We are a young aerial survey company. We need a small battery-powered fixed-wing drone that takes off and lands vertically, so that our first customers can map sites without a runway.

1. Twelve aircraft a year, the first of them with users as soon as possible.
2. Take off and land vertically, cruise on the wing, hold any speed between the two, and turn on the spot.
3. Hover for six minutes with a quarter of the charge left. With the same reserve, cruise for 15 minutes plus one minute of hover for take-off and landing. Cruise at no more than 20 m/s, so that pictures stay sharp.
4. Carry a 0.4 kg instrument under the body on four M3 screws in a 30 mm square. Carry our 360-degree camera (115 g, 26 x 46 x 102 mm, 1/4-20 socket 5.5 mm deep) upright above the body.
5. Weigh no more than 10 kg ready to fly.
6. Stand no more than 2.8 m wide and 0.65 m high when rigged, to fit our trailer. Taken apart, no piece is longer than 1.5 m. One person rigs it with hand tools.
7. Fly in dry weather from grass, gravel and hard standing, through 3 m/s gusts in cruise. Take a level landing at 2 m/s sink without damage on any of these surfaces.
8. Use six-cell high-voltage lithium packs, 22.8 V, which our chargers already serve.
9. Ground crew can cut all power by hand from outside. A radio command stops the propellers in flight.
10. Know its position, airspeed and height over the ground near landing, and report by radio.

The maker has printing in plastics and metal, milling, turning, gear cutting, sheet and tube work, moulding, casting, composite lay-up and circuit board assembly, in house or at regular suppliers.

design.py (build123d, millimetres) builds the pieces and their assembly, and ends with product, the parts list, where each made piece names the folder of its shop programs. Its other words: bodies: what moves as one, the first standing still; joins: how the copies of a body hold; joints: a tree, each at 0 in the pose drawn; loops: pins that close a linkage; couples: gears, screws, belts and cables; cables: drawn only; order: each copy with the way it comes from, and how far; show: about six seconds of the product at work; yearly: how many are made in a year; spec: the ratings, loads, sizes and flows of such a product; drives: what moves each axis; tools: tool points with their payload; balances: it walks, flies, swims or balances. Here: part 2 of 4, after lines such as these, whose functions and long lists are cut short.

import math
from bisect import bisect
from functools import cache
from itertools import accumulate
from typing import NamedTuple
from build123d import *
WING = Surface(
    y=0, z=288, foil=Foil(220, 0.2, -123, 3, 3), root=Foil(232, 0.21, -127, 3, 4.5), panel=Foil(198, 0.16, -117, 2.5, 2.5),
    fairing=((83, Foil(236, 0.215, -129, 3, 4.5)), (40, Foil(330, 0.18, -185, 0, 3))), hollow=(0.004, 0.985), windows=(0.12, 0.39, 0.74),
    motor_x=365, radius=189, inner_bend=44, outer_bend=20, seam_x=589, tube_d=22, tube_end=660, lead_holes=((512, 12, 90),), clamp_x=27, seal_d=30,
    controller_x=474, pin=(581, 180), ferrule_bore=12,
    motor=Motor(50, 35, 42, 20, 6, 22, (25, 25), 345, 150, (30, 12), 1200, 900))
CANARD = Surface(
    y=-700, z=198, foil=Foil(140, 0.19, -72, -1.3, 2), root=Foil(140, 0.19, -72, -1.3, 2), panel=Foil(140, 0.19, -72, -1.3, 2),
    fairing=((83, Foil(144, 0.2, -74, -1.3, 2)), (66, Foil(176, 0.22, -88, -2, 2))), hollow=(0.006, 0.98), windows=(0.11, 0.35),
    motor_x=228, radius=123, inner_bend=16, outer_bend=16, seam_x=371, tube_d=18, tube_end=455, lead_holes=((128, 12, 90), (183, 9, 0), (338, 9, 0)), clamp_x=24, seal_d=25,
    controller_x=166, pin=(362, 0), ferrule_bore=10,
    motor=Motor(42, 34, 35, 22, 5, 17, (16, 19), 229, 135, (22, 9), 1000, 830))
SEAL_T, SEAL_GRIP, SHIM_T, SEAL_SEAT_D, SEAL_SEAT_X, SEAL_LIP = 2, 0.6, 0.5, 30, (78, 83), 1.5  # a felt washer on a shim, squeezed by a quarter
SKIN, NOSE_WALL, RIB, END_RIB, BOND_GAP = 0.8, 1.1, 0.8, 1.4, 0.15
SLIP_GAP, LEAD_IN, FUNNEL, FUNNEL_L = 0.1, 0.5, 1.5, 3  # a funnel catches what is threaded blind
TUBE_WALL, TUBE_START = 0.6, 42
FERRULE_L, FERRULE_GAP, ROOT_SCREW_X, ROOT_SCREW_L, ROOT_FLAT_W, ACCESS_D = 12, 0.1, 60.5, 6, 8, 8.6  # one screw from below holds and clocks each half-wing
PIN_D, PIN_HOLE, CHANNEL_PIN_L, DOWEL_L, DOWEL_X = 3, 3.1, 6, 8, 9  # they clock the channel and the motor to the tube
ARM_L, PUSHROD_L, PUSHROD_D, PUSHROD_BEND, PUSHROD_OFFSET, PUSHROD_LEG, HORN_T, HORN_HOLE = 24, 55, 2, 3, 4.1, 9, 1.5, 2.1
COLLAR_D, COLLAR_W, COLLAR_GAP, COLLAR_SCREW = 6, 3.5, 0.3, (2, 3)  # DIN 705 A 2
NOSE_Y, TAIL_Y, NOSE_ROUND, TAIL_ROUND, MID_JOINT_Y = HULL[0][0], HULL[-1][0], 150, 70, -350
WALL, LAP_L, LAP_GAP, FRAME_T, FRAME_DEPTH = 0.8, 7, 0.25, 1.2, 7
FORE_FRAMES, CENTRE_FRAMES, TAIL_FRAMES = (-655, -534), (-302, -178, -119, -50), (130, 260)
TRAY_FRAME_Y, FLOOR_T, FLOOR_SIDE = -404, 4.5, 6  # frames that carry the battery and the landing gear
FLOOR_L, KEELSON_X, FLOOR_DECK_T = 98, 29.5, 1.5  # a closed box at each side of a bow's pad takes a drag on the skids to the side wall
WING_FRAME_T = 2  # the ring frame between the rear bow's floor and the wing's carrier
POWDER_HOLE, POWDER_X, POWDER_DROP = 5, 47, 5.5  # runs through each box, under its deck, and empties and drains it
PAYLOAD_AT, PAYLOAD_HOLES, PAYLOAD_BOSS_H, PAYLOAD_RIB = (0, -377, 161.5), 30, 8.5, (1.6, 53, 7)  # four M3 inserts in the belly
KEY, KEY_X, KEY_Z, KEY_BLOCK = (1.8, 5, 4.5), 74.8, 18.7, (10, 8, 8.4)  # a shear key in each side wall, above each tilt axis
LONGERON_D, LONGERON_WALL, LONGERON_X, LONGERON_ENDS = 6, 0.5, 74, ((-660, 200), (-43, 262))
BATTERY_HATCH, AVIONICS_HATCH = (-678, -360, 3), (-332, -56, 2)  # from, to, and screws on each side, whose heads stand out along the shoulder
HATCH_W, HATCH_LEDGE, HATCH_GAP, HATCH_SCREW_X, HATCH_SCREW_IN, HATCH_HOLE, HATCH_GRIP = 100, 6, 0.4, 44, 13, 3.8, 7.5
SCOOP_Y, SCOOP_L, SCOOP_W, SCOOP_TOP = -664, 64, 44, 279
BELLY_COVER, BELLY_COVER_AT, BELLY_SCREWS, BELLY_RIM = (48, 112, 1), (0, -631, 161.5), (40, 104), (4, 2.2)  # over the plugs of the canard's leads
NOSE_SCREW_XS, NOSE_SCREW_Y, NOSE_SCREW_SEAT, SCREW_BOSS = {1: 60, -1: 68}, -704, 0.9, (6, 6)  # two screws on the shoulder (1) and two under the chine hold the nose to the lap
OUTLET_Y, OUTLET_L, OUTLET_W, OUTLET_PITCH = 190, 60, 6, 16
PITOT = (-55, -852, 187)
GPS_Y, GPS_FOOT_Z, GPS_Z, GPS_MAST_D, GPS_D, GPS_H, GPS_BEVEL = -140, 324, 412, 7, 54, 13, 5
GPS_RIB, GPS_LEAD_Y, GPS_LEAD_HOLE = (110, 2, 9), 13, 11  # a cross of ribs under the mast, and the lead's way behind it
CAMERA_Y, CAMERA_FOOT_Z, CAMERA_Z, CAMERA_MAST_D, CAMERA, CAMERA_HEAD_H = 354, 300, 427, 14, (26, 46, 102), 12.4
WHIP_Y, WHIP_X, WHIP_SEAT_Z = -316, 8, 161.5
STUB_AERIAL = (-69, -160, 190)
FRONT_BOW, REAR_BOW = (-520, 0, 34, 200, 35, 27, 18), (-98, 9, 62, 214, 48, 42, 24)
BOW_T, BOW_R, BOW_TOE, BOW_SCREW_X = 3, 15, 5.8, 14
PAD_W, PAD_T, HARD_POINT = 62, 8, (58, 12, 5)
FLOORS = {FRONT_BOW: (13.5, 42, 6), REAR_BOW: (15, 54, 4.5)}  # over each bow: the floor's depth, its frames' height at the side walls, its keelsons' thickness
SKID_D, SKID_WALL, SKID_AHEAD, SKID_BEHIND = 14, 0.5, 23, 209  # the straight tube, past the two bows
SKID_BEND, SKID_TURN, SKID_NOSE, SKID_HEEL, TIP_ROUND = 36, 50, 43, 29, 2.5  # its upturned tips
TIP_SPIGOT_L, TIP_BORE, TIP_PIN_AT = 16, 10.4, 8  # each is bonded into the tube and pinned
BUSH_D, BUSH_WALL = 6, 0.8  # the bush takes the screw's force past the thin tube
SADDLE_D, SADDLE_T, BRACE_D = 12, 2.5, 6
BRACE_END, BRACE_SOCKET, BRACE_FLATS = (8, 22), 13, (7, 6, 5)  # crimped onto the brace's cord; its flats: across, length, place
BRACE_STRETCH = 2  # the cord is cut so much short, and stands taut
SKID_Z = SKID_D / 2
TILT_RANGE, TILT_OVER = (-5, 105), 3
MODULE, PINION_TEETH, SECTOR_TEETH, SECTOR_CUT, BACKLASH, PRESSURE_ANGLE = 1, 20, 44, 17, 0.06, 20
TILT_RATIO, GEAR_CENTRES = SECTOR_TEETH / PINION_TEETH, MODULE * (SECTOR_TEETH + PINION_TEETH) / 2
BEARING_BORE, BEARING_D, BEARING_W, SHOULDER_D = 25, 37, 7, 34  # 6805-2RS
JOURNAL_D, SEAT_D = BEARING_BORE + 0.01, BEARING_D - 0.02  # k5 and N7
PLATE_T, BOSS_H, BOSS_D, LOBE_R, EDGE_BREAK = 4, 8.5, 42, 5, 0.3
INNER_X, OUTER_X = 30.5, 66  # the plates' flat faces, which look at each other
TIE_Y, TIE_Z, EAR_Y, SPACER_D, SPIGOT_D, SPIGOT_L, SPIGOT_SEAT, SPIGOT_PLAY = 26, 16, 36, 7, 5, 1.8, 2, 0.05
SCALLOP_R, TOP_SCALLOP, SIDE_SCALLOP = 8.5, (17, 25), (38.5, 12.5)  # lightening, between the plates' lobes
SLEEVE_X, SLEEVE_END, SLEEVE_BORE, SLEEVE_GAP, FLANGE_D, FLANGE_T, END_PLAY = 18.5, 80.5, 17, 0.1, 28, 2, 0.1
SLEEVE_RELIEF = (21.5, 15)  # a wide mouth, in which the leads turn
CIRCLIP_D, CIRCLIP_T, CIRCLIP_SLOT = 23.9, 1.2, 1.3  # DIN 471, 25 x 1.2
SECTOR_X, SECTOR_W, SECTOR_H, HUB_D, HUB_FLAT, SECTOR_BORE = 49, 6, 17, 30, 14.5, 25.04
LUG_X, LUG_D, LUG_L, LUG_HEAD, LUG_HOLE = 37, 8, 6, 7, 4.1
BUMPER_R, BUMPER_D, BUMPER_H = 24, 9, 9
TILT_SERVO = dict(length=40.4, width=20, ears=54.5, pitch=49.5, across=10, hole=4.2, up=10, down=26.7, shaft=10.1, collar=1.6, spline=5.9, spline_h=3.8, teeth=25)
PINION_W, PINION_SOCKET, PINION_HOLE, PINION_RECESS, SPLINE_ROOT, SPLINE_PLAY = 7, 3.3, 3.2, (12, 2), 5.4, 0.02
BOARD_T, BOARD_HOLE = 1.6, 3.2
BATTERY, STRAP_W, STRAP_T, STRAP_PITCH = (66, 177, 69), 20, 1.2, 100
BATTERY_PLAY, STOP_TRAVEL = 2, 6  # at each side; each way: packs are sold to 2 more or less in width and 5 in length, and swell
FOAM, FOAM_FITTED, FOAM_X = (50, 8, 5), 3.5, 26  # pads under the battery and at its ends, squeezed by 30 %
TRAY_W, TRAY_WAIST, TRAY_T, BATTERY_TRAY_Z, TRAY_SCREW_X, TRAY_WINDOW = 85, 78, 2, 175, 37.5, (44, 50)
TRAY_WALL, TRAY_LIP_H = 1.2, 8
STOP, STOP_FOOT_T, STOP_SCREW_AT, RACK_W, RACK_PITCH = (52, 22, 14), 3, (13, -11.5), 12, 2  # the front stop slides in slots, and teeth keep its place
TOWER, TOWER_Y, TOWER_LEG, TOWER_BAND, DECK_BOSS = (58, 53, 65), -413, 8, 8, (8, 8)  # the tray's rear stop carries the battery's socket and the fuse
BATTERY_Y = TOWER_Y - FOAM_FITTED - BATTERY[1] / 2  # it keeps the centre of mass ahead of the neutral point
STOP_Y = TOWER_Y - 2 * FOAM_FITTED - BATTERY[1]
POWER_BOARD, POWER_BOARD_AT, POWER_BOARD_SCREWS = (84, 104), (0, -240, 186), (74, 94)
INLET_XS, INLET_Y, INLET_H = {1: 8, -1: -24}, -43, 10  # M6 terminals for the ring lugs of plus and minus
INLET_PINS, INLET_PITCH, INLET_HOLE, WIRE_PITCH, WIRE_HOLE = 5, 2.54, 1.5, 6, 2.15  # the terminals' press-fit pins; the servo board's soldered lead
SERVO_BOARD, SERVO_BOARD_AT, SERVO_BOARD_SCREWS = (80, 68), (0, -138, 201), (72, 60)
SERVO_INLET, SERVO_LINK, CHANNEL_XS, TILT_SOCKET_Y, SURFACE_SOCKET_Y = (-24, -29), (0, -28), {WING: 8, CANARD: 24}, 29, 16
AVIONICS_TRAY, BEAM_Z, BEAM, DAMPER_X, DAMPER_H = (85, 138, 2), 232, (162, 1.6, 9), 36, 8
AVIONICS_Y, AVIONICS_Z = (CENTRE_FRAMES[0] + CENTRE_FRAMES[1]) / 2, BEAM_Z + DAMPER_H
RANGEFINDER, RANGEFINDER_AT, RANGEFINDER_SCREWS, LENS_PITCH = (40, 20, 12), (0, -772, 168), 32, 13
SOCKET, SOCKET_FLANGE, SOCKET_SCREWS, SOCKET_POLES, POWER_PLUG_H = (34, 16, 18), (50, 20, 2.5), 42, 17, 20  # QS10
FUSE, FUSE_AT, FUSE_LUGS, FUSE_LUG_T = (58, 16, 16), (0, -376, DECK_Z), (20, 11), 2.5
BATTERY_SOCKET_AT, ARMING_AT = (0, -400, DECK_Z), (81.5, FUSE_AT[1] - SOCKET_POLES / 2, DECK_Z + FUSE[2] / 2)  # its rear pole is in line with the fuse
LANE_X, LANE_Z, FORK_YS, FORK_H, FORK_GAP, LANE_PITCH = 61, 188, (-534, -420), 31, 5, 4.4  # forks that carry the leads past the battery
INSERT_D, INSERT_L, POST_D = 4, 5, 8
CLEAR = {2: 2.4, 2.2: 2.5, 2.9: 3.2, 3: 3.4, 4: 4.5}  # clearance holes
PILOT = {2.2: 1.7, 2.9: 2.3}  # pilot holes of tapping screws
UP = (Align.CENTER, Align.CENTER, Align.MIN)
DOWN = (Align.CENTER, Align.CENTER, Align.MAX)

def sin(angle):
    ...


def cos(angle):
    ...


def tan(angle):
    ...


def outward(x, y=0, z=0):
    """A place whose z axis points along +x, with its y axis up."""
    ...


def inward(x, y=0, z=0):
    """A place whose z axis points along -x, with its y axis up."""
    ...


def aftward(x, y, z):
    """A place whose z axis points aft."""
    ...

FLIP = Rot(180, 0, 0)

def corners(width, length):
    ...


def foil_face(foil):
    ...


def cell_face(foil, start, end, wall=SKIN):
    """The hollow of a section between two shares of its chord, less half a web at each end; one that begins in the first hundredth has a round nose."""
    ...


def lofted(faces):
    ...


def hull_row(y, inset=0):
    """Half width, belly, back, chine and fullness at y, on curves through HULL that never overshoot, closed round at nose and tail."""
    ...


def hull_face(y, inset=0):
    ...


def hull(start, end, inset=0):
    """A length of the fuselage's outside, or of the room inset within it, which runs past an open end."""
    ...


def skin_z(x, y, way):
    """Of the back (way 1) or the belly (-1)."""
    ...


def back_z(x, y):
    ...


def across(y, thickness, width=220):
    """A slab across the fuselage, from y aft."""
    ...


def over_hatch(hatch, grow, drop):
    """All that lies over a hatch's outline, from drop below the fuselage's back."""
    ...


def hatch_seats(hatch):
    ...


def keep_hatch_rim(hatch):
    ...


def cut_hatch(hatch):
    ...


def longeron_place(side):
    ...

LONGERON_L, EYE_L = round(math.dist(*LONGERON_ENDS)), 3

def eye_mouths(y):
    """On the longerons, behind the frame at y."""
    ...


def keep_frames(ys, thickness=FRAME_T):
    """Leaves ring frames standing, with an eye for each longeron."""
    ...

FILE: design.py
def keep_floor_frames(bow):
    """Leaves two deep frames standing across the belly ahead of a bow's pad and two behind it, joined by two keelsons and decked from these to the bilges."""
    depth, height, keelson_t = FLOORS[bow]
    bay = pad_size(bow)[1] + 2
    for length, thickness in ((bay, FLOOR_T), (FLOOR_L, 1.5 * FRAME_T)):
        for way in (-1, 1):
            y = bow[0] + (way * length - thickness) / 2
            opening = Solid.extrude(Pos(0, -1, depth - FLOOR_SIDE) * hull_face(y, FLOOR_SIDE), (0, thickness + 2, 0))
            add(Solid.make_box(220, thickness, hull_row(y)[1] + height - 100, Plane((-110, y, 100))).cut(opening), mode=Mode.SUBTRACT)
    with BuildSketch(Plane.XZ) as boxes:
        with Locations((KEELSON_X, depth)):
            Rectangle(keelson_t, depth + 4, align=(Align.MIN, Align.MAX))
            Rectangle(60, FLOOR_DECK_T, align=(Align.MIN, Align.MAX))
        mirror(about=Plane.YZ)
    with BuildSketch(Plane.XZ) as pad:
        Rectangle(PAD_W, 2 * PAD_T)
    for section, length in ((boxes, FLOOR_L), (pad, bay)):  # they follow the bow's rake, and end in the upright frames
        for face in section.sketch.faces():
            raked = bow_place(bow) * Solid.extrude(Pos(0, -length, 0) * face, (0, 2 * length, 0))
            add(raked & across(bow[0] - length / 2, length), mode=Mode.SUBTRACT)
    with Locations(*[bow_place(bow) * aftward(side * POWDER_X, 0, depth - POWDER_DROP) for side in (1, -1)]):
        Cylinder(POWDER_HOLE / 2, FLOOR_L + 10)


def cut_longeron_holes(frames):
    radius = LONGERON_D / 2 + BOND_GAP
    with Locations(longeron_place(1), longeron_place(-1)):
        Cylinder(radius, LONGERON_L, align=UP, mode=Mode.SUBTRACT)
    with Locations(*[mouth * Pos(0, 0, 0.2) for y in frames for mouth in eye_mouths(y)]):
        Cone(radius - 0.2, radius + 1.1, 1.3, align=DOWN, mode=Mode.SUBTRACT)  # lead-in


def add_lap(y, way, width=220):
    """A lip that enters the next length of the shell, on a narrow frame; it follows a shell that narrows, and runs straight into one that widens."""
    end = min(y, y + way * LAP_L, key=lambda at: hull_row(at)[2] - hull_row(at)[1])
    ring = [lofted([hull_face(y - way * (1 + past), inset), Pos(0, y + way * (LAP_L + past) - end, 0) * hull_face(end, inset + 0.3)]) for inset, past in ((WALL + LAP_GAP, 0), (2 * WALL + LAP_GAP, 0.5))]
    add(ring[0].cut(ring[1]) & across(y - 20, 40, width))


def keep_lap_frame(y, way, width):
    add(across(y - 2, 4, width).cut(Solid.extrude(Pos(0, -3, 0) * hull_face(y - way, 4.5), (0, 6, 0))), mode=Mode.SUBTRACT)


LAP_W = {WING: 108, CANARD: 140}  # at the carriers the lap leaves the sides free


def fairings(surface, way, section=foil_face, sink=0):
    """The root fairings ahead of (way -1) or behind the tilt axis."""
    whole = [lofted([Pos(side * (x - sink), surface.y, surface.z) * section(foil) for x, foil in surface.fairing]) for side in (1, -1)]
    start = surface.y - (sink if way > 0 else 300 - sink)
    return [fairing & across(start, 300) for fairing in whole]


def fairing_rooms(way):
    return fairings(WING, way, lambda foil: cell_face(foil, 0.02, 0.97, WALL + 0.3), WALL)


def carrier_seats(surface, way):
    """Where the carrier's ears bear on the shell, looking outward."""
    return [place(side * (OUTER_X + PLATE_T), surface.y + way * EAR_Y, surface.z) for side, place in ((1, outward), (-1, inward))]


CARRIER_GRIP = 6


def key_places(surface, out):
    return [(side * (KEY_X + out), surface.y, surface.z + KEY_Z) for side in (1, -1)]


def keep_carrier_pads(surface, way):
    with Locations(*carrier_seats(surface, way)):
        Cylinder(5.5, 20, align=UP, mode=Mode.SUBTRACT)
    with Locations(*key_places(surface, KEY_BLOCK[0] / 2)):
        Box(KEY_BLOCK[0], 2 * KEY_BLOCK[1], KEY_BLOCK[2], mode=Mode.SUBTRACT)


def add_keys(surface):
    """Tongues in the side walls, which take the lift that the carrier's other ears put into the nose or the tail."""
    with Locations(*key_places(surface, KEY[0] / 2)):
        Box(KEY[0], 2 * KEY[1], KEY[2])


def cut_key_slots(surface):
    with Locations(*key_places(surface, 0)):
        Box(2 * (KEY[0] + LAP_GAP), 2 * KEY[1] + 1, KEY[2] + 2 * BOND_GAP, mode=Mode.SUBTRACT)


def cut_carrier_holes(surface, way):
    with Locations(*carrier_seats(surface, way)):
        Cylinder(CLEAR[3] / 2, 20, align=UP, mode=Mode.SUBTRACT)
        with Locations((0, 0, CARRIER_GRIP)):
            Cylinder(3.2, 20, align=UP, mode=Mode.SUBTRACT)
    with Locations(*[(side * ROOT_SCREW_X, surface.y, surface.z) for side in (1, -1)]):
        Cylinder(ACCESS_D / 2, 120, align=DOWN, mode=Mode.SUBTRACT)  # the way to the root screw, and a drain


def add_seal_seats(surface, way):
    """Half of the round seat on each side, on which the root's felt washer turns."""
    start, face = SEAL_SEAT_X
    with Locations(outward(start, surface.y, surface.z), outward(-face, surface.y, surface.z)):
        Cylinder(SEAL_SEAT_D / 2, face - start, 180, rotation=(0, 0, -90 * way), align=None)
    with Locations(outward(0, surface.y, surface.z)):
        Cylinder(BEARING_BORE / 2 + 0.7, 2 * (face - SEAL_LIP), mode=Mode.SUBTRACT)
        Cylinder(surface.tube_d / 2 + 0.7, 2 * face + 2, mode=Mode.SUBTRACT)


def bow_place(bow):
    return Location((0, bow[0], hull_row(bow[0])[1] - 0.5), (bow[1], 0, 0))


def pad_size(bow):
    return PAD_W, bow[5] + 2, PAD_T


def add_pad(place, size, holes, diameter):
    """A flat seat through the shell, with holes."""
    with Locations(place):
        Box(*size, align=UP)
        with Locations(*holes):
            Cylinder(diameter / 2, size[2], align=UP, mode=Mode.SUBTRACT)


def posts(at, spots):
    return [(at[0] + x, at[1] + y, at[2]) for x, y in spots]


BATTERY_TRAY_POSTS = [(side * TRAY_SCREW_X, y, BATTERY_TRAY_Z) for side in (1, -1) for y in (TRAY_FRAME_Y + 1, FRONT_BOW[0] - FLOOR_L / 2)]
PAYLOAD_POSTS = posts(PAYLOAD_AT, corners(PAYLOAD_HOLES, PAYLOAD_HOLES))
SERVO_BOARD_POSTS = posts(SERVO_BOARD_AT, corners(*SERVO_BOARD_SCREWS))
POWER_BOARD_POSTS = posts(POWER_BOARD_AT, corners(*POWER_BOARD_SCREWS))
DAMPER_SPOTS = corners(2 * DAMPER_X, CENTRE_FRAMES[1] - CENTRE_FRAMES[0])
DAMPER_POSTS = posts((0, AVIONICS_Y, BEAM_Z), DAMPER_SPOTS)
BOW_SPOTS = [(BOW_SCREW_X, 0), (-BOW_SCREW_X, 0)]
SOCKET_SPOTS = [(SOCKET_SCREWS / 2, 0), (-SOCKET_SCREWS / 2, 0)]
FUSE_SPOTS = [(side * FUSE_LUGS[0], FUSE_LUGS[1]) for side in (1, -1)]
RANGEFINDER_SPOTS = [(RANGEFINDER_SCREWS / 2, 0), (-RANGEFINDER_SCREWS / 2, 0)]
ARMING_PLACE = outward(*ARMING_AT)
BATTERY_SOCKET_PLACE = Pos(BATTERY_SOCKET_AT)
RANGEFINDER_PAD, WHIP_PAD = 4, 3.5


def nose_screw_places():
    """On the skin, looking out of it."""
    places, y = [], NOSE_SCREW_Y
    for way, x in NOSE_SCREW_XS.items():
        slope_x, slope_y = skin_z(x + 0.5, y, way) - skin_z(x - 0.5, y, way), skin_z(x, y + 0.5, way) - skin_z(x, y - 0.5, way)
        places += [Location(Plane((side * x, y, skin_z(x, y, way)), z_dir=Vector(-side * slope_x, -slope_y, 1) * way)) for side in (1, -1)]
    return places


def keep_posts(points):
    with Locations(*points):
        Cylinder(POST_D / 2, 40, align=DOWN, mode=Mode.SUBTRACT)


def keep_forks():
    """Leaves a fork standing at each side wall, in which the leads to the canard lie."""
    with BuildSketch() as forks:
        for side in (1, -1):
            with Locations((side * (LANE_X + 10), LANE_Z - 5)):
                Rectangle(30, FORK_H + 3, align=(Align.CENTER, Align.MIN))
            with Locations((side * LANE_X, LANE_Z + FORK_H - FORK_GAP / 2)):
                SlotOverall(2 * FORK_H, FORK_GAP, rotation=90, mode=Mode.SUBTRACT)
    extrude([Pos(0, y + FRAME_T, 0) * (Plane.XZ * face) for y in FORK_YS for face in forks.faces()], FRAME_T, dir=(0, -1, 0), mode=Mode.SUBTRACT)


def cut_insert_holes(points):
    with Locations(*points):
        Cylinder(INSERT_D / 2, INSERT_L + 2, align=DOWN, mode=Mode.SUBTRACT)


def cut_socket_hole(place):
    with Locations(place):
        Box(SOCKET[0] + 0.6, SOCKET[1] + 0.6, 10, align=DOWN, mode=Mode.SUBTRACT)
        with Locations(*SOCKET_SPOTS):
            Cylinder(PILOT[2.9] / 2, 10, align=DOWN, mode=Mode.SUBTRACT)


def make_nose_shell():
    with BuildPart() as part:
        add([hull(NOSE_Y, CANARD.y), *fairings(CANARD, -1)])
        with BuildPart(mode=Mode.SUBTRACT):
            add(hull(NOSE_Y, CANARD.y, WALL))
            keep_carrier_pads(CANARD, -1)
        cut_carrier_holes(CANARD, -1)
        add_seal_seats(CANARD, -1)
        cut_key_slots(CANARD)
        with Locations(*nose_screw_places()):
            Cylinder(SCREW_BOSS[0] / 2, 2 * NOSE_SCREW_SEAT)
            Cylinder(CLEAR[2.2] / 2, 2 * NOSE_SCREW_SEAT, mode=Mode.SUBTRACT)
        with Locations(aftward(*PITOT)):
            Cylinder(7.5, 22, align=UP)
            Cylinder(5 + BOND_GAP, 22, align=UP, mode=Mode.SUBTRACT)
            Cylinder(6.8, 20, align=DOWN, mode=Mode.SUBTRACT)
        pad = Pos(RANGEFINDER_AT) * Pos(0, 0, -RANGEFINDER_PAD)
        add_pad(pad, (RANGEFINDER[0] + 4, RANGEFINDER[1] + 4, RANGEFINDER_PAD), RANGEFINDER_SPOTS, CLEAR[3])
        with Locations(pad):
            with GridLocations(LENS_PITCH, 0, 2, 1):
                Cylinder(5, RANGEFINDER_PAD, align=UP, mode=Mode.SUBTRACT)
    return part.part


def make_fore_shell():
    joint_frame_y = MID_JOINT_Y - 1.6
    with BuildPart() as part:
        add([hull(CANARD.y, MID_JOINT_Y), *fairings(CANARD, 1)])
        with BuildPart(mode=Mode.SUBTRACT):
            add(hull(CANARD.y, MID_JOINT_Y, WALL))
            keep_hatch_rim(BATTERY_HATCH)
            keep_frames(FORE_FRAMES)
            keep_frames([TRAY_FRAME_Y], END_RIB)
            keep_frames([joint_frame_y], 3)
            keep_floor_frames(FRONT_BOW)
            with Locations((0, BATTERY_Y - STRAP_PITCH / 2, BATTERY_TRAY_Z)):
                Box(TRAY_WAIST + 6, STRAP_W + 2, 4)  # the front strap's way under the tray
            keep_lap_frame(CANARD.y, -1, LAP_W[CANARD] + 2)
            keep_carrier_pads(CANARD, 1)
            keep_posts(BATTERY_TRAY_POSTS)
            keep_forks()
            with Locations(*posts(PAYLOAD_AT, [(side * PAYLOAD_HOLES / 2, 0) for side in (1, -1)])):
                Box(*PAYLOAD_RIB, align=UP, mode=Mode.SUBTRACT)  # they hang the payload on two frames
        with Locations((0, FRONT_BOW[0], BATTERY_TRAY_Z)):
            Box(TRAY_W + 2, FLOOR_L + 10, 10, align=UP, mode=Mode.SUBTRACT)  # the tray lies on the floor frames
        add_lap(CANARD.y, -1, LAP_W[CANARD])
        add_lap(MID_JOINT_Y, 1)
        cut_hatch(BATTERY_HATCH)
        add_seal_seats(CANARD, 1)
        add_keys(CANARD)
        cut_longeron_holes([*FORE_FRAMES, TRAY_FRAME_Y, joint_frame_y])
        add_pad(bow_place(FRONT_BOW), pad_size(FRONT_BOW), BOW_SPOTS, CLEAR[4])
        with Locations(ARMING_PLACE):
            Box(SOCKET_FLANGE[0] + 2, SOCKET_FLANGE[1] + 1, 6, align=DOWN)
        cut_socket_hole(ARMING_PLACE)
        with Locations(BELLY_COVER_AT):
            Box(*BELLY_COVER[:2], BELLY_RIM[1], align=UP)
            Box(BELLY_COVER[0] - 2 * BELLY_RIM[0], BELLY_COVER[1] - 4 * BELLY_RIM[0], BELLY_RIM[1], align=UP, mode=Mode.SUBTRACT)
        with Locations(*[p * Pos(0, 0, -NOSE_SCREW_SEAT) for p in nose_screw_places()], *on(Pos(BELLY_COVER_AT), corners(*BELLY_SCREWS), 0, FLIP)):
            Cylinder(SCREW_BOSS[0] / 2, SCREW_BOSS[1], align=DOWN)
            Cylinder(PILOT[2.2] / 2, SCREW_BOSS[1], align=DOWN, mode=Mode.SUBTRACT)
        cut_carrier_holes(CANARD, 1)
        with Locations(*PAYLOAD_POSTS):
            Cylinder(POST_D / 2, PAYLOAD_BOSS_H, align=UP)
        cut_insert_holes([*BATTERY_TRAY_POSTS, *(Pos(point) * FLIP for point in PAYLOAD_POSTS)])
    return part.part


def make_centre_shell():
    with BuildPart() as part:
        add([hull(MID_JOINT_Y, WING.y), *fairings(WING, -1)])
        with BuildPart(mode=Mode.SUBTRACT):
            add([hull(MID_JOINT_Y, WING.y, WALL), *fairing_rooms(-1)])
            keep_hatch_rim(AVIONICS_HATCH)
            keep_frames(CENTRE_FRAMES[:-1])
            keep_frames(CENTRE_FRAMES[-1:], WING_FRAME_T)
            keep_floor_frames(REAR_BOW)
            keep_lap_frame(WING.y, 1, LAP_W[WING] + 2)
            keep_carrier_pads(WING, -1)
            keep_posts(POWER_BOARD_POSTS + SERVO_BOARD_POSTS)
            with Locations(*[(0, y, BEAM_Z) for y in CENTRE_FRAMES[:2]]):
                Box(*BEAM, align=DOWN, mode=Mode.SUBTRACT)  # beams under the avionics tray
            with Locations(*DAMPER_POSTS):
                Cylinder(POST_D / 2, INSERT_L + 1, align=DOWN, mode=Mode.SUBTRACT)
        add_lap(WING.y, 1, LAP_W[WING])
        cut_hatch(AVIONICS_HATCH)
        cut_carrier_holes(WING, -1)
        add_seal_seats(WING, -1)
        add_keys(WING)
        cut_longeron_holes(CENTRE_FRAMES)
        add_pad(bow_place(REAR_BOW), pad_size(REAR_BOW), BOW_SPOTS, CLEAR[4])
        add_pad(Pos(0, WHIP_Y, WHIP_SEAT_Z), (2 * WHIP_X + 16, 16, WHIP_PAD), [(WHIP_X, 0), (-WHIP_X, 0)], 6.6)
        with Locations(outward(*STUB_AERIAL)):
            Cylinder(5, 14, align=UP)
            Cylinder(2.5 + BOND_GAP, 14, align=UP, mode=Mode.SUBTRACT)
            Cylinder(3.8, 6, align=DOWN, mode=Mode.SUBTRACT)
        cut_insert_holes(POWER_BOARD_POSTS + SERVO_BOARD_POSTS + DAMPER_POSTS)
    return part.part


def make_tail_shell():
    with BuildPart() as part:
        add([hull(WING.y, TAIL_Y), *fairings(WING, 1)])
        with BuildPart(mode=Mode.SUBTRACT):
            add([hull(WING.y, TAIL_Y, WALL), *fairing_rooms(1)])
            keep_frames(TAIL_FRAMES)
            keep_carrier_pads(WING, 1)
            with Locations((0, CAMERA_Y, CAMERA_FOOT_Z)):
                Cylinder(CAMERA_MAST_D / 2 + 2, 100, mode=Mode.SUBTRACT)
        cut_carrier_holes(WING, 1)
        add_seal_seats(WING, 1)
        cut_key_slots(WING)
        with Locations((0, CAMERA_Y, CAMERA_FOOT_Z)):
            Cylinder(CAMERA_MAST_D / 2 + 1.6, 32, align=UP)
            Cylinder(CAMERA_MAST_D / 2 + BOND_GAP, 32, align=UP, mode=Mode.SUBTRACT)
        with BuildSketch(Plane.XY.offset(hull_row(OUTLET_Y)[1])):
            with Locations((0, OUTLET_Y)):
                with GridLocations(OUTLET_PITCH, 0, 3, 1):
                    SlotOverall(OUTLET_L, OUTLET_W, rotation=90)
        extrude(amount=16, both=True, mode=Mode.SUBTRACT)  # cooling air leaves here
    return part.part


def hatch_cover(hatch, start, end, raised=(), ribs=()):
    with BuildPart() as part:
        add(hull(start, end) & over_hatch(hatch, -HATCH_GAP, 16))
        if raised:
            add(raised)
        with BuildPart(mode=Mode.SUBTRACT):
            add(hull(start, end, WALL))
            if ribs:
                add(ribs, mode=Mode.SUBTRACT)
            with Locations(*hatch_seats(hatch)):
                Cylinder(POST_D / 2 + 0.2, 30, align=UP, mode=Mode.SUBTRACT)
        with Locations(*[(x, y, z + HATCH_GRIP) for x, y, z in hatch_seats(hatch)]):
            Cylinder(POST_D / 2, HATCH_GRIP - 1, align=DOWN)
            Cylinder(3.3, 30, align=UP, mode=Mode.SUBTRACT)
            Cylinder(HATCH_HOLE / 2, HATCH_GRIP + 1, align=DOWN, mode=Mode.SUBTRACT)
    return part.part


def make_battery_hatch():
    with BuildPart() as scoop:
        for y, width, height, top in ((SCOOP_Y, SCOOP_W, 22, SCOOP_TOP), (SCOOP_Y + SCOOP_L, SCOOP_W - 8, 22, SCOOP_TOP + 1)):
            with BuildSketch(Plane(aftward(0, y, top - height / 2))):
                RectangleRounded(width, height, 8)
        loft()
        fillet(scoop.faces().sort_by(Axis.Y)[0].edges(), 1.5)
    with BuildPart() as part:
        add(hatch_cover(BATTERY_HATCH, CANARD.y, MID_JOINT_Y, scoop.part))
        for y, width in ((SCOOP_Y - 1, SCOOP_W - 8), (SCOOP_Y + SCOOP_L - 8, SCOOP_W - 14)):
            with BuildSketch(Plane(aftward(0, y, SCOOP_TOP - 6.5))):
                SlotOverall(width, 7)
        loft(mode=Mode.SUBTRACT)
    return part.part


def make_belly_cover():
    with BuildPart() as part:
        with BuildSketch():
            RectangleRounded(*BELLY_COVER[:2], BELLY_RIM[0])
            with GridLocations(*BELLY_SCREWS, 2, 2):
                Circle(CLEAR[2.2] / 2, mode=Mode.SUBTRACT)
        extrude(amount=-BELLY_COVER[2])
    return part.part


def gps_lead_place():
    """In the middle of the hatch's skin."""
    y = GPS_Y + GPS_LEAD_Y
    return Location((0, y, back_z(0, y) - WALL / 2), (math.degrees(math.atan(back_z(0, y + 0.5) - back_z(0, y - 0.5))), 0, 0))


def make_avionics_hatch():
    with BuildPart() as ribs:
        with Locations((0, GPS_Y, GPS_FOOT_Z)):
            with PolarLocations(0, 2, 45, 180):
                Box(*GPS_RIB[:2], 60)
        add(over_hatch(AVIONICS_HATCH, -HATCH_LEDGE - 1, GPS_RIB[2]), mode=Mode.INTERSECT)
    with BuildPart() as part:
        add(hatch_cover(AVIONICS_HATCH, MID_JOINT_Y, WING.y, ribs=ribs.part))
        with Locations((0, GPS_Y, GPS_FOOT_Z - 1.5)):
            Cylinder(GPS_MAST_D / 2 + 2, 21, align=UP)
        with Locations((0, GPS_Y, GPS_FOOT_Z)):
            Cylinder(GPS_MAST_D / 2 + BOND_GAP, 30, align=UP, mode=Mode.SUBTRACT)
        with Locations(gps_lead_place()):
            Cylinder(GPS_LEAD_HOLE / 2, 6, mode=Mode.SUBTRACT)
    return part.part


def plain_tube(diameter, wall, length):
    with BuildPart() as part:
        with BuildSketch():
            Circle(diameter / 2)
            Circle(diameter / 2 - wall, mode=Mode.SUBTRACT)
        extrude(amount=length)
    return part.part


def make_longeron():
    return plain_tube(LONGERON_D, LONGERON_WALL, LONGERON_L)


WASHER = {5: (10, 5.3, 1), 6: (12, 6.4, 1.6)}  # ISO 7089
CAMERA_SEAT_Z = CAMERA_Z - WASHER[6][2]  # a washer covers the stud's relief
GPS_MAST_L, CAMERA_MAST_L = GPS_Z - 2 - GPS_FOOT_Z, CAMERA_SEAT_Z - CAMERA_HEAD_H - CAMERA_FOOT_Z


def make_gps_mast():
    return plain_tube(GPS_MAST_D, TUBE_WALL, GPS_MAST_L)


def make_gps_seat():
    with BuildPart() as part:
        with BuildSketch(Plane.XZ):
            socket = GPS_MAST_D / 2 + BOND_GAP
            Polygon((socket, -14), (socket + 1.2, -14), (socket + 3, -2), (18, -1.5), (18, 0), (0, 0), (0, -2), (socket, -2), align=None)
        revolve(axis=Axis.Z)
        with BuildSketch():
            with Locations((0, GPS_LEAD_Y + 5)):
                SlotCenterToCenter(10, 4, rotation=90)  # the lead slips in from behind
        extrude(amount=-3, mode=Mode.SUBTRACT)
    return part.part


def make_camera_mast():
    return plain_tube(CAMERA_MAST_D, TUBE_WALL, CAMERA_MAST_L)


CAMERA_PLUG_D, CAMERA_PLUG_L, CAMERA_KNOB_D, CAMERA_KNOB_H, CAMERA_NECK_D = CAMERA_MAST_D - 2 * TUBE_WALL - 2 * BOND_GAP, 14, 20, 7, 14
CAMERA_BORE = (10, 19)  # it lightens the plug and the knob
CAMERA_STUD_D, CAMERA_STUD_L, CAMERA_PITCH, CAMERA_RELIEF, CAMERA_CHAMFER = 6.35, WASHER[6][2] + 4.5, 1.27, (4.6, 2), 0.8  # 1/4-20 UNC, 4.5 proud: ISO 1222


def make_camera_head():
    with BuildPart() as part:
        Cylinder(CAMERA_PLUG_D / 2, CAMERA_PLUG_L, align=DOWN)
        Cylinder(CAMERA_KNOB_D / 2, CAMERA_KNOB_H, align=UP)
        Cylinder(CAMERA_NECK_D / 2, CAMERA_HEAD_H, align=UP)
        with Locations((0, 0, CAMERA_HEAD_H)):
            Cylinder(CAMERA_RELIEF[0] / 2, CAMERA_RELIEF[1], align=UP)
        with Locations((0, 0, CAMERA_HEAD_H + CAMERA_RELIEF[1])):
            Cylinder(CAMERA_STUD_D / 2, CAMERA_STUD_L - CAMERA_RELIEF[1], align=UP)
        ends = part.edges().filter_by(GeomType.CIRCLE).group_by(Axis.Z)
        chamfer(ends[0] + ends[-1], CAMERA_CHAMFER)
        with Locations(Pos(0, 0, -CAMERA_PLUG_L) * FLIP):
            Hole(CAMERA_BORE[0] / 2, CAMERA_BORE[1])
    return part.part


# ---------------------------------------------------------------- trays

STOP_SCREW_SPOTS = [(side * STOP_SCREW_AT[0], STOP_SCREW_AT[1]) for side in (1, -1)]
STOP_PLACE = Pos(0, STOP_Y, BATTERY_TRAY_Z + TRAY_T)
FOAM_Z = STOP[2] - FOAM[1] / 2 - 1  # of the pads at the battery's ends, over the tray


def rack_outline(start, end, lift=0):
    """Teeth across the tray, which stand on z = 0."""
    with BuildSketch(Plane.YZ) as teeth:
        Polygon((start, -1), (end, -1), *[(end - k * RACK_PITCH / 2, lift + k % 2 * RACK_PITCH / 2) for k in range(round(2 * (end - start) / RACK_PITCH) + 1)], align=None)
    return teeth.sketch

def make_battery_tray():
    """About the battery's middle. Socket and fuse are screwed to its tower on the bench, and look up through the hatch."""
    origin = Pos(0, -BATTERY_Y, -BATTERY_TRAY_Z)
    side, end, holes = BATTERY[0] / 2 + BATTERY_PLAY, TOWER_Y - BATTERY_Y, [(x, y - BATTERY_Y) for x, y, _ in BATTERY_TRAY_POSTS]
    front, rear, stop = -end - STOP[1] + STOP_TRAVEL - RACK_PITCH, holes[0][1] + 6, origin * STOP_PLACE
    deck_screws = [*on(origin * BATTERY_SOCKET_PLACE, SOCKET_SPOTS), *on(origin * Pos(FUSE_AT), FUSE_SPOTS)]
    with BuildPart() as part:
        with BuildSketch():
            with Locations((0, (front + rear) / 2)):
                RectangleRounded(TRAY_WAIST, rear - front, 5)
            with Locations(*holes):
                Circle(TRAY_W / 2 - TRAY_SCREW_X)
                Circle(CLEAR[3] / 2, mode=Mode.SUBTRACT)
            with GridLocations(0, TRAY_WINDOW[1] + 8, 1, 3):
                RectangleRounded(*TRAY_WINDOW, 8, mode=Mode.SUBTRACT)
        extrude(amount=TRAY_T)
        with Locations(*[(way * (side + TRAY_WALL / 2), y, TRAY_T) for way in (1, -1) for y in row(3, BATTERY[1] / 2 - 12)]):
            Box(TRAY_WALL, 12, TRAY_LIP_H, align=UP)
        extrude(stop * rack_outline(STOP_TRAVEL - STOP[1], -STOP_TRAVEL), RACK_W / 2, both=True)
        with Locations(*on(stop, STOP_SCREW_SPOTS)):
            Cylinder(POST_D / 2, INSERT_L + 1, align=DOWN)
        cut_insert_holes(on(stop, STOP_SCREW_SPOTS))
        with Locations((0, end + TOWER[1] / 2, 0)):
            Box(*TOWER, align=UP)
            Box(TOWER[0] - 2 * TRAY_WALL, TOWER[1] - 2 * TRAY_WALL, TOWER[2] - TRAY_T, align=UP, mode=Mode.SUBTRACT)
        with Locations((0, end + TOWER[1] / 2, TOWER[2] - TOWER_BAND)):
            for width, length in ((TOWER[0] + 2, TOWER[1] - 2 * TOWER_LEG), (TOWER[0] - 2 * TOWER_LEG, TOWER[1] + 2)):
                Box(width, length, TOWER[2] - TOWER_BAND - TRAY_T - STOP[2], align=DOWN, mode=Mode.SUBTRACT)  # ways for the leads
        with Locations(*deck_screws):
            Cylinder(DECK_BOSS[0] / 2, DECK_BOSS[1], align=DOWN)
            Cylinder(PILOT[2.9] / 2, DECK_BOSS[1], align=DOWN, mode=Mode.SUBTRACT)
        cut_socket_hole(origin * BATTERY_SOCKET_PLACE)
        with BuildSketch() as slots:
            with Locations(*corners(BATTERY[0] + STRAP_T, STRAP_PITCH)):
                SlotOverall(STRAP_W + 4, 3, rotation=90)
        extrude(slots.sketch, TRAY_T, mode=Mode.SUBTRACT)
    return part.part


def make_battery_stop():
    """About the foot of the face that looks at the battery."""
    width, length, height = STOP
    ahead = (Align.CENTER, Align.MAX, Align.MIN)
    with BuildPart() as part:
        Box(width, length, STOP_FOOT_T, align=ahead)
        Box(width, TRAY_T, height, align=ahead)
        with BuildSketch(*[Plane.YZ.offset(x) for x in row(3, (width - TRAY_WALL) / 2)]) as gussets:
            Polygon((-TRAY_T, STOP_FOOT_T), (-TRAY_T, height), (TRAY_T - length, STOP_FOOT_T), align=None)
        extrude(gussets.sketch, TRAY_WALL / 2, both=True)
        with BuildSketch() as slots:
            with Locations(*STOP_SCREW_SPOTS):
                SlotCenterToCenter(2 * STOP_TRAVEL, CLEAR[3], rotation=90)
        extrude(slots.sketch, STOP_FOOT_T, mode=Mode.SUBTRACT)
        extrude(rack_outline(-length, 0, SLIP_GAP), RACK_W / 2 + LEAD_IN, both=True, mode=Mode.SUBTRACT)
    return part.part


def make_battery_pad():
    with BuildPart() as part:
        with BuildSketch():
            RectangleRounded(*FOAM[:2], 1)
        extrude(amount=FOAM[2])
    return part.part


def make_avionics_tray():
    with BuildPart() as part:
        with BuildSketch():
            RectangleRounded(*AVIONICS_TRAY[:2], 5)
            with Locations(*DAMPER_SPOTS):
                Circle(CLEAR[3] / 2, mode=Mode.SUBTRACT)
            with GridLocations(0, AVIONICS_TRAY[1] - 22, 1, 2):
                SlotOverall(50, 10, mode=Mode.SUBTRACT)  # lightening
        extrude(amount=AVIONICS_TRAY[2])
    return part.part


def bare_board(size, screws, holes, hole_d):
    with BuildPart() as part:
        with BuildSketch():
            RectangleRounded(*size, 3)
            with Locations(*corners(*screws)):
                Circle(BOARD_HOLE / 2, mode=Mode.SUBTRACT)
            with Locations(*holes):
                Circle(hole_d / 2, mode=Mode.SUBTRACT)
        extrude(amount=BOARD_T)
    return part.part


def make_power_board():
    pins = row(INLET_PINS, INLET_PITCH)
    return bare_board(POWER_BOARD, POWER_BOARD_SCREWS, [(inlet + x, INLET_Y + y) for inlet in INLET_XS.values() for x in pins for y in pins], INLET_HOLE)


def make_servo_board():
    return bare_board(SERVO_BOARD, SERVO_BOARD_SCREWS, [(SERVO_INLET[0] + x, SERVO_INLET[1]) for x in row(2, WIRE_PITCH)], WIRE_HOLE)


# ---------------------------------------------------------------- landing gear

def bow_drop(bow):
    """From the bow's top down to the skid's axis, along its rake."""
    return (bow_place(bow).position.Z - SKID_Z) / cos(bow[1])


def bow_foot(bow, side=1):
    """Where the skid's axis passes the bow."""
    return Vector(side * (bow[3] + SADDLE_T + SKID_D / 2), bow[0] + bow_drop(bow) * sin(bow[1]), SKID_Z)


def bow_line(bow):
    """The middle of the bow's thickness: x and z from its top to one foot."""
    leg = bow[3] - BOW_T / 2
    return [(bow[2], -BOW_T / 2), (leg, bow[4] - SKID_Z - bow_drop(bow)), (leg, -bow_drop(bow) - BOW_TOE)]


SKID_RUN = bow_foot(REAR_BOW) - bow_foot(FRONT_BOW)
SKID_TOE = math.degrees(math.atan2(SKID_RUN.X, SKID_RUN.Y))


def taper_outline(bow, start, end, tip):
    """The strip keeps the width of its top as far as start, and from end on has that of its feet."""
    half = [(start, bow[5] / 2), (end, bow[6] / 2), (tip, bow[6] / 2)]
    return [(x * a, y * b) for x, y, turn in ((1, 1, 1), (1, -1, -1), (-1, -1, 1), (-1, 1, -1)) for a, b in half[::turn]]


BOW_TAPER_IN = 10  # the taper begins and ends so far inside the two bends


def gear_bow(bow):
    """A leaf spring; a leg that tapers is stressed more evenly, and stores more."""
    line = bow_line(bow)
    with BuildPart() as part:
        with BuildLine(Plane.XZ):
            FilletPolyline(*[(-x, z) for x, z in line[::-1]], *line, radius=BOW_R + BOW_T / 2)
        with BuildSketch(Plane.XY.offset(line[-1][1])):
            with Locations((-line[-1][0], 0)):
                Rectangle(BOW_T, bow[5])
        sweep()
        with BuildSketch() as taper:
            Polygon(*taper_outline(bow, line[0][0] + BOW_TAPER_IN, line[1][0] - BOW_TAPER_IN, bow[3] + 1), align=None)
        extrude(taper.sketch, 2 * bow_drop(bow), both=True, mode=Mode.INTERSECT)
        fillet(part.edges().filter_by(Axis.X).group_by(Axis.Z)[0], bow[6] / 2 - 0.2)  # a round foot keeps the raked bow off the ground
        with Locations(*BOW_SPOTS):
            Cylinder(CLEAR[4] / 2, BOW_T, align=DOWN, mode=Mode.SUBTRACT)
        with Locations(outward(0, 0, -bow_drop(bow))):
            Cylinder(CLEAR[4] / 2, 2 * bow[3], mode=Mode.SUBTRACT)
    return part.part


def make_front_bow():
    return gear_bow(FRONT_BOW)


def make_rear_bow():
    return gear_bow(REAR_BOW)


def make_hard_point():
    with BuildPart() as part:
        with BuildSketch():
            SlotOverall(*HARD_POINT[:2])
        extrude(amount=HARD_POINT[2])
        with Locations(*BOW_SPOTS):
            Hole(4 / 2)  # M4
    return part.part


SKID_HOLE, BUSH_L = BUSH_D + 0.6, SKID_D + 2 * SADDLE_T  # with room for the toe-in


def skid_mouths():
    """From the front bow's screw: places at the tube's two ends, whose y axes look out of it."""
    return [Location((0, -SKID_AHEAD, 0), (0, 0, 180)), Pos(0, round(SKID_RUN.length) + SKID_BEHIND, 0)]


def make_skid():
    nose, heel = (mouth.position.Y for mouth in skid_mouths())
    with BuildPart() as part:
        with Locations(aftward(0, nose, 0)):
            add(plain_tube(SKID_D, SKID_WALL, heel - nose))
        with Locations(outward(0, 0, 0), outward(0, SKID_RUN.length, 0)):
            Cylinder(SKID_HOLE / 2, 2 * SKID_D, mode=Mode.SUBTRACT)
        with Locations(*[mouth * outward(0, -TIP_PIN_AT) for mouth in skid_mouths()]):
            Cylinder(PIN_HOLE / 2, 2 * SKID_D, mode=Mode.SUBTRACT)
    return part.part


def skid_tip(length):
    """A hollow elbow that turns up from the tube's mouth, toward +y."""
    end = Pos(0, 0, SKID_BEND) * Rot(SKID_TURN, 0, 0) * aftward(0, 0, -SKID_BEND)
    with BuildPart() as part:
        with Locations(end):
            Cylinder(SKID_D / 2, length, align=UP)
        fillet(part.edges().filter_by(GeomType.CIRCLE).sort_by(Axis.Z)[-1], TIP_ROUND)
        with Locations(end):
            Cylinder(TIP_BORE / 2, length - TIP_ROUND, align=UP, mode=Mode.SUBTRACT)
        with BuildSketch(Plane.XZ):
            Circle(SKID_D / 2)
            Circle(TIP_BORE / 2, mode=Mode.SUBTRACT)
        revolve(axis=Axis((0, 0, SKID_BEND), (1, 0, 0)), revolution_arc=SKID_TURN)
        with BuildSketch(Plane.XZ):
            Circle(SKID_D / 2 - SKID_WALL - BOND_GAP)
            Circle(TIP_BORE / 2, mode=Mode.SUBTRACT)
        extrude(amount=TIP_SPIGOT_L)
        chamfer(part.edges().group_by(Axis.Y)[0].sort_by(SortBy.RADIUS)[-1], EDGE_BREAK)
        with Locations(outward(0, -TIP_PIN_AT)):
            Cylinder(PIN_D / 2 + SLIP_GAP, 2 * SKID_D, mode=Mode.SUBTRACT)
    return part.part


def make_skid_nose():
    return skid_tip(SKID_NOSE)


def make_skid_heel():
    return skid_tip(SKID_HEEL)


def make_skid_saddle():
    with BuildPart() as part:
        Cylinder(SADDLE_D / 2, SADDLE_T + 2.2, align=UP)
        with Locations(Location((0, 0, SADDLE_T + SKID_D / 2), (0, 90 - SKID_TOE, 0))):
            Cylinder(SKID_D / 2, 2 * SADDLE_D, mode=Mode.SUBTRACT)
        Hole(BUSH_D / 2 + BOND_GAP)
    return part.part


def make_skid_bush():
    return plain_tube(BUSH_D, BUSH_WALL, BUSH_L)


def brace_length(bow):
    return 2 * (bow[3] - BOW_T - BRACE_END[1] + BRACE_SOCKET) - BRACE_STRETCH


def skid_brace(bow):
    """A polyurethane cord: it stretches as the legs spread, and damps them. The gear takes a level sink of 2 m/s in 25 to 35 mm of stroke."""
    with BuildPart() as part:
        Cylinder(BRACE_D / 2, brace_length(bow))
    return part.part


def make_brace_end():
    """The skid's screw draws it against the bow; its socket is drawn round, as it is before the crimping die closes"""
    diameter, length = BRACE_END
    with BuildPart() as part:
        Cylinder(diameter / 2, length, align=UP)
        with Locations((0, 0, length)):
            CounterBoreHole(4 / 2, BRACE_D / 2, BRACE_SOCKET)  # M4
            Cone(BRACE_D / 2, BRACE_D / 2 + EDGE_BREAK, EDGE_BREAK, align=DOWN, mode=Mode.SUBTRACT)
        with Locations(*[Rot(0, 0, angle) * aftward(0, BRACE_FLATS[0] / 2, BRACE_FLATS[2]) for angle in (0, 180)]):
            Box(diameter, BRACE_FLATS[1], 1, align=UP, mode=Mode.SUBTRACT)  # for a spanner
    return part.part


def make_front_brace():
    return skid_brace(FRONT_BOW)


def make_rear_brace():
    return skid_brace(REAR_BOW)


# ---------------------------------------------------------------- tilt drive

TIE_SPOTS = corners(2 * TIE_Y, 2 * TIE_Z)
EAR_SPOTS = [(EAR_Y, 0), (-EAR_Y, 0)]
TILT_MID = sum(TILT_RANGE) / 2
BUMPER_ANGLE = TILT_RANGE[1] - TILT_MID + TILT_OVER + math.degrees(math.asin((BUMPER_D + LUG_HEAD) / 2 / BUMPER_R))
BUMPER_SPOTS = [(way * BUMPER_R * sin(BUMPER_ANGLE), BUMPER_R * cos(BUMPER_ANGLE)) for way in (1, -1)]
SERVO_MIDDLE = TILT_SERVO["length"] / 2 - TILT_SERVO["shaft"]
SERVO_SPOTS = [(SERVO_MIDDLE + x, y - GEAR_CENTRES) for x, y in corners(TILT_SERVO["pitch"], TILT_SERVO["across"])]
SERVO_NOTCH_R, SERVO_NOTCH_TOP = 2.2, TILT_SERVO["width"] / 2 + 0.25 - GEAR_CENTRES


def plate_boss():
    """The bearing's boss and seat; the shoulder touches the outer ring only."""
    Cylinder(BOSS_D / 2, BOSS_H, align=UP)
    with Locations((0, 0, BOSS_H)):
        CounterBoreHole(SHOULDER_D / 2, SEAT_D / 2, BEARING_W)
        Cone(SEAT_D / 2, SEAT_D / 2 + EDGE_BREAK, EDGE_BREAK, align=DOWN, mode=Mode.SUBTRACT)


def cut_scallops(spots):
    with Locations(*spots):
        Circle(SCALLOP_R, mode=Mode.SUBTRACT)


def outer_plate_outline():
    with BuildSketch() as outline:
        Polygon(*[(x * a, y * b) for x, y, turn in ((1, 1, 1), (-1, 1, -1), (-1, -1, 1), (1, -1, -1)) for a, b in ((EAR_Y + LOBE_R - 0.5, 4), (TIE_Y + 3.5, BOSS_D / 2 + 0.5))[::turn]], align=None)
        fillet(outline.vertices(), LOBE_R)
        cut_scallops([spot for x, y in (TOP_SCALLOP, SIDE_SCALLOP) for spot in corners(2 * x, 2 * y)])
    return outline.sketch


def make_outer_plate():
    with BuildPart() as part:
        extrude(outer_plate_outline(), PLATE_T)
        plate_boss()
        with Locations(*[Pos(x, y) * FLIP for x, y in TIE_SPOTS]):
            CounterBoreHole(CLEAR[3] / 2, SPIGOT_D / 2, SPIGOT_SEAT)  # the tie screw's head bears on the full seat behind the spigot
        with Locations(*EAR_SPOTS):
            Hole(3 / 2)  # M3
    return part.part


def inner_plate_outline():
    top, foot, side = BOSS_D / 2 + 0.5, -GEAR_CENTRES - 9.5, TIE_Y + LOBE_R
    legs, notch = TILT_SERVO["pitch"] / 2 + 4.5, TILT_SERVO["length"] / 2 + 0.7
    with BuildSketch() as outline:
        Polygon((SERVO_MIDDLE + legs, foot), (SERVO_MIDDLE + legs, -top), (side, -6), (side, top), (-side, top), (-side, -top + 1), (SERVO_MIDDLE - legs, -top - 4), (SERVO_MIDDLE - legs, foot),
                (SERVO_MIDDLE - notch, foot), (SERVO_MIDDLE - notch, SERVO_NOTCH_TOP), (SERVO_MIDDLE + notch, SERVO_NOTCH_TOP), (SERVO_MIDDLE + notch, foot), align=None)
        fillet([v for v in outline.vertices() if v.Y > -top - 0.1], LOBE_R - 1)
        fillet([v for v in outline.vertices() if v.Y < -top - 0.1 and len([e for e in outline.edges().filter_by(GeomType.LINE) if v.distance_to(e) < 0.001]) == 2], SERVO_NOTCH_R)
        cut_scallops([(way * TOP_SCALLOP[0], TOP_SCALLOP[1]) for way in (1, -1)])
    return outline.sketch


def make_inner_plate():
    with BuildPart() as part:
        extrude(inner_plate_outline(), PLATE_T)
        plate_boss()
        with Locations(*TIE_SPOTS):
            Hole(SPIGOT_D / 2)
        with Locations(*BUMPER_SPOTS):
            Hole(3 / 2)  # M3
        with Locations(*SERVO_SPOTS):
            Hole(4 / 2)  # M4: the screws fill the ears' holes, and so set the gears' centres within 0.1
    return part.part


SPACER_L, TIE_L, SPACER_BORE, TIE_THREAD = OUTER_X - INNER_X, 2 * (INNER_X - PLATE_T), 3.2, 10


def spigoted(length):
    Cylinder(SPACER_D / 2, length, align=UP)
    with Locations((0, 0, -SPIGOT_L)):
        Cylinder((SPIGOT_D - SPIGOT_PLAY) / 2, length + 2 * SPIGOT_L, align=UP)


def make_plate_spacer():
    with BuildPart() as part:
        spigoted(SPACER_L)
        ends = part.edges().filter_by(GeomType.CIRCLE).group_by(Axis.Z)
        chamfer(ends[0] + ends[-1], EDGE_BREAK)
        Hole(SPACER_BORE / 2)
    return part.part


def make_carrier_tie():
    with BuildPart() as part:
        spigoted(TIE_L)
        ends = part.edges().filter_by(GeomType.CIRCLE).group_by(Axis.Z)
        chamfer(ends[0] + ends[-1], EDGE_BREAK)
        Hole(2.5 / 2)
        with Locations(Pos(0, 0, -SPIGOT_L) * FLIP, Pos(0, 0, TIE_L + SPIGOT_L)):
            Hole(3 / 2, TIE_THREAD)  # M3
    return part.part


SLEEVE_L, FLANGE_Z, GROOVE_Z = SLEEVE_END - SLEEVE_X, OUTER_X + BOSS_H - SLEEVE_X, INNER_X - BOSS_H - END_PLAY - CIRCLIP_T - SLEEVE_X


def root_seat(surface):
    """From the tilt axis to the root screw's head."""
    return surface.ferrule_bore / 2 + ROOT_SCREW_L


def root_screw_angles(surface):
    """From the stop lug to the root screw, which points straight down at cruise; one for each side."""
    return [side * (180 - TILT_MID if surface is WING else TILT_MID) for side in (1, -1)]


def journal_sleeve(surface):
    with BuildPart() as part:
        Cylinder(JOURNAL_D / 2, SLEEVE_L, align=UP)
        chamfer(part.edges().filter_by(GeomType.CIRCLE), 0.5)
        with Locations((0, 0, FLANGE_Z)):
            Cylinder(FLANGE_D / 2, FLANGE_T, align=UP)
        with BuildSketch(Plane.XY.offset(GROOVE_Z)):
            Circle(FLANGE_D / 2)
            Circle(CIRCLIP_D / 2, mode=Mode.SUBTRACT)
        extrude(amount=CIRCLIP_SLOT, mode=Mode.SUBTRACT)
        with Locations((0, 0, SLEEVE_L)):
            CounterBoreHole(SLEEVE_BORE / 2, (surface.tube_d + SLEEVE_GAP) / 2, SLEEVE_END - TUBE_START)
            Cone((surface.tube_d + SLEEVE_GAP) / 2, (surface.tube_d + SLEEVE_GAP) / 2 + LEAD_IN, LEAD_IN, align=DOWN, mode=Mode.SUBTRACT)
        with Locations(*[Rot(0, 0, angle) * aftward(0, root_seat(surface), ROOT_SCREW_X - SLEEVE_X) for angle in root_screw_angles(surface)]):
            Box(BEARING_BORE, ROOT_FLAT_W, 3, align=UP, mode=Mode.SUBTRACT)
            Cylinder(LUG_HOLE / 2, ROOT_SCREW_L, align=DOWN, mode=Mode.SUBTRACT)
        with Locations(FLIP):
            Hole(SLEEVE_RELIEF[0] / 2, SLEEVE_RELIEF[1])
        with Locations(aftward(0, 0, LUG_X - SLEEVE_X)):
            Cylinder(4 / 2, BEARING_BORE, align=UP, mode=Mode.SUBTRACT)  # M4
    return part.part


def make_wing_sleeve():
    return journal_sleeve(WING)


def make_canard_sleeve():
    return journal_sleeve(CANARD)


def polar(radius, angle):
    return radius * cos(angle), radius * sin(angle)


def tooth_gap(teeth):
    """The gap between two involute teeth, about +x."""
    pitch = MODULE * teeth / 2
    base, root, past = pitch * cos(PRESSURE_ANGLE), pitch - 1.25 * MODULE, pitch + 1.2 * MODULE

    def flank(radius, side):
        pressure = math.degrees(math.acos(min(base / radius, 1)))
        turn = math.degrees((math.pi * MODULE / 2 + BACKLASH) / 2 / pitch + tan(pressure) - tan(PRESSURE_ANGLE)) - pressure + PRESSURE_ANGLE
        return polar(radius, side * turn)

    with BuildSketch() as gap:
        with BuildLine():
            for side in (1, -1):
                Spline([flank(root + (past - root) * k / 6, side) for k in range(7)])
            Line(flank(root, 1), flank(root, -1))
            Line(flank(past, 1), flank(past, -1))
        make_face()
    return gap.sketch


def hob_gaps(teeth, count, width):
    """Cuts count gaps, so that a tooth stands on +x."""
    gap = tooth_gap(teeth).face()
    extrude([gap.rotate(Axis.Z, (k + 0.5 - count / 2) * 360 / teeth) for k in range(count)], width, dir=(0, 0, 1), mode=Mode.SUBTRACT)


def hub_outline():
    with BuildSketch() as outline:
        Circle(HUB_D / 2)
        with Locations((-HUB_FLAT, 0)):
            Rectangle(HUB_D, HUB_D, align=(Align.MAX, Align.CENTER), mode=Mode.SUBTRACT)  # seat of the stop lug
    return outline.sketch


def sector_outline():
    """The sector's blank: it ends in the middle of a gap on each side."""
    tip, angle = MODULE * (SECTOR_TEETH / 2 + 1), SECTOR_CUT * 180 / SECTOR_TEETH
    with BuildSketch() as outline:
        with BuildLine():
            for side in (1, -1):
                flank = FilletPolyline(polar(tip, side * angle), polar(tip - 3, side * angle), polar(HUB_D / 2, side * (angle + 30)), radius=4.2)
                Line(flank @ 1, (0, 0))
            ThreePointArc(polar(tip, -angle), (tip, 0), polar(tip, angle))
        make_face()
        add(hub_outline())
    return outline.sketch


def make_sector():
    with BuildPart() as part:
        extrude(sector_outline(), SECTOR_W)
        hob_gaps(SECTOR_TEETH, SECTOR_CUT + 1, SECTOR_W)
        extrude(hub_outline(), SECTOR_H)
        Hole(SECTOR_BORE / 2)
        with Locations((0, 0, SECTOR_H)):
            Cone(SECTOR_BORE / 2, SECTOR_BORE / 2 + EDGE_BREAK, EDGE_BREAK, align=DOWN, mode=Mode.SUBTRACT)
        with Locations(inward(0, 0, SECTOR_X - LUG_X)):
            Cylinder(LUG_HOLE / 2, HUB_D, align=UP, mode=Mode.SUBTRACT)
    return part.part


def spline_outline(play=0):
    """The servo's 25-tooth output spline."""
    return [polar((TILT_SERVO["spline"] if k % 2 else SPLINE_ROOT) / 2 + play, k * 180 / TILT_SERVO["teeth"]) for k in range(2 * TILT_SERVO["teeth"])]


def make_pinion():
    with BuildPart() as part:
        Cylinder(MODULE * (PINION_TEETH / 2 + 1), PINION_W, align=UP)
        hob_gaps(PINION_TEETH, PINION_TEETH, PINION_W)
        with BuildSketch():
            Polygon(*spline_outline(SPLINE_PLAY), align=None)
        extrude(amount=PINION_SOCKET, mode=Mode.SUBTRACT)
        with Locations((0, 0, PINION_W)):
            CounterBoreHole(PINION_HOLE / 2, PINION_RECESS[0] / 2, PINION_RECESS[1])
    return part.part


# ---------------------------------------------------------------- bought parts

def screw(diameter, length, kind):
    """ISO 4762 ("cap"), ISO 7380 ("button") or a pan-head tapping screw ("pan"), with its head on z = 0."""
    head, height, key = {("cap", 3): (5.5, 3, 2.5), ("cap", 4): (7, 4, 3), ("button", 3): (5.7, 1.65, 2), ("button", 4): (7.6, 2.2, 2.5),
                         ("pan", 2.2): (4.2, 1.8, 1.5), ("pan", 2.9): (5.6, 2.4, 2)}[kind, diameter]
    tip = 0.12 * diameter if kind != "pan" else 0.4 * diameter
    with BuildPart() as part:
        with BuildSketch(Plane.XZ):
            with BuildLine():
                Polyline((0, height), (0, -length), (diameter / 2 - tip, -length), (diameter / 2, -length + tip * (2 if kind == "pan" else 1)), (diameter / 2, 0), (head / 2, 0), (head / 2, height * (0.9 if kind == "cap" else 0.15)))
                if kind == "cap":
                    Polyline((head / 2, height * 0.9), (head * 0.45, height), (0, height))
                else:
                    RadiusArc((head / 2, height * 0.15), (key * 0.62, height), -head * 0.6)
                    Line((key * 0.62, height), (0, height))
            make_face()
        revolve(axis=Axis.Z)
        with BuildSketch(Plane.XY.offset(height)):
            RegularPolygon(key / 2, 6, major_radius=False)
        extrude(amount=-height * 0.55, mode=Mode.SUBTRACT)
    return part.part


def ring(outside, inside, height):
    return plain_tube(outside, (outside - inside) / 2, height)


def block(size, radius=2):
    with BuildPart() as part:
        with BuildSketch():
            RectangleRounded(size[0], size[1], radius)
        extrude(amount=size[2])
    return part.part


def make_insert():
    with BuildPart() as part:
        Cylinder(INSERT_D / 2, INSERT_L, align=DOWN)
        Hole(3 / 2)
    return part.part


def dowel(diameter, length):
    """ISO 2338."""
    with BuildPart() as part:
        Cylinder(diameter / 2, length, align=UP)
        chamfer(part.edges().filter_by(GeomType.CIRCLE), diameter / 10)
    return part.part


def lock_nut(thread):
    """ISO 7040."""
    flats, body, height = {5: (8, 4.7, 6.2), 6: (10, 5.2, 7)}[thread]
    with BuildPart() as part:
        with BuildSketch():
            RegularPolygon(flats / 2, 6, major_radius=False)
        extrude(amount=body)
        Cylinder(flats * 0.46, height, align=UP)
        Hole(thread / 2)
    return part.part


def make_collar():
    """Its bore lies along x, its tapped hole along +z."""
    with BuildPart() as part:
        with Locations(outward(0)):
            Cylinder(COLLAR_D / 2, COLLAR_W)
            Cylinder(PUSHROD_D / 2 + 0.02, COLLAR_W, mode=Mode.SUBTRACT)
        with Locations((0, 0, 0.3)):
            Cylinder(COLLAR_SCREW[0] / 2, COLLAR_D, align=UP, mode=Mode.SUBTRACT)
    return part.part


def make_collar_screw():
    with BuildPart() as part:
        Cylinder(COLLAR_SCREW[0] / 2, COLLAR_SCREW[1], align=DOWN)
        chamfer(part.edges().group_by(Axis.Z)[0], 0.24)
        with BuildSketch():
            RegularPolygon(0.45, 6, major_radius=False)
        extrude(amount=-1.2, mode=Mode.SUBTRACT)
    return part.part
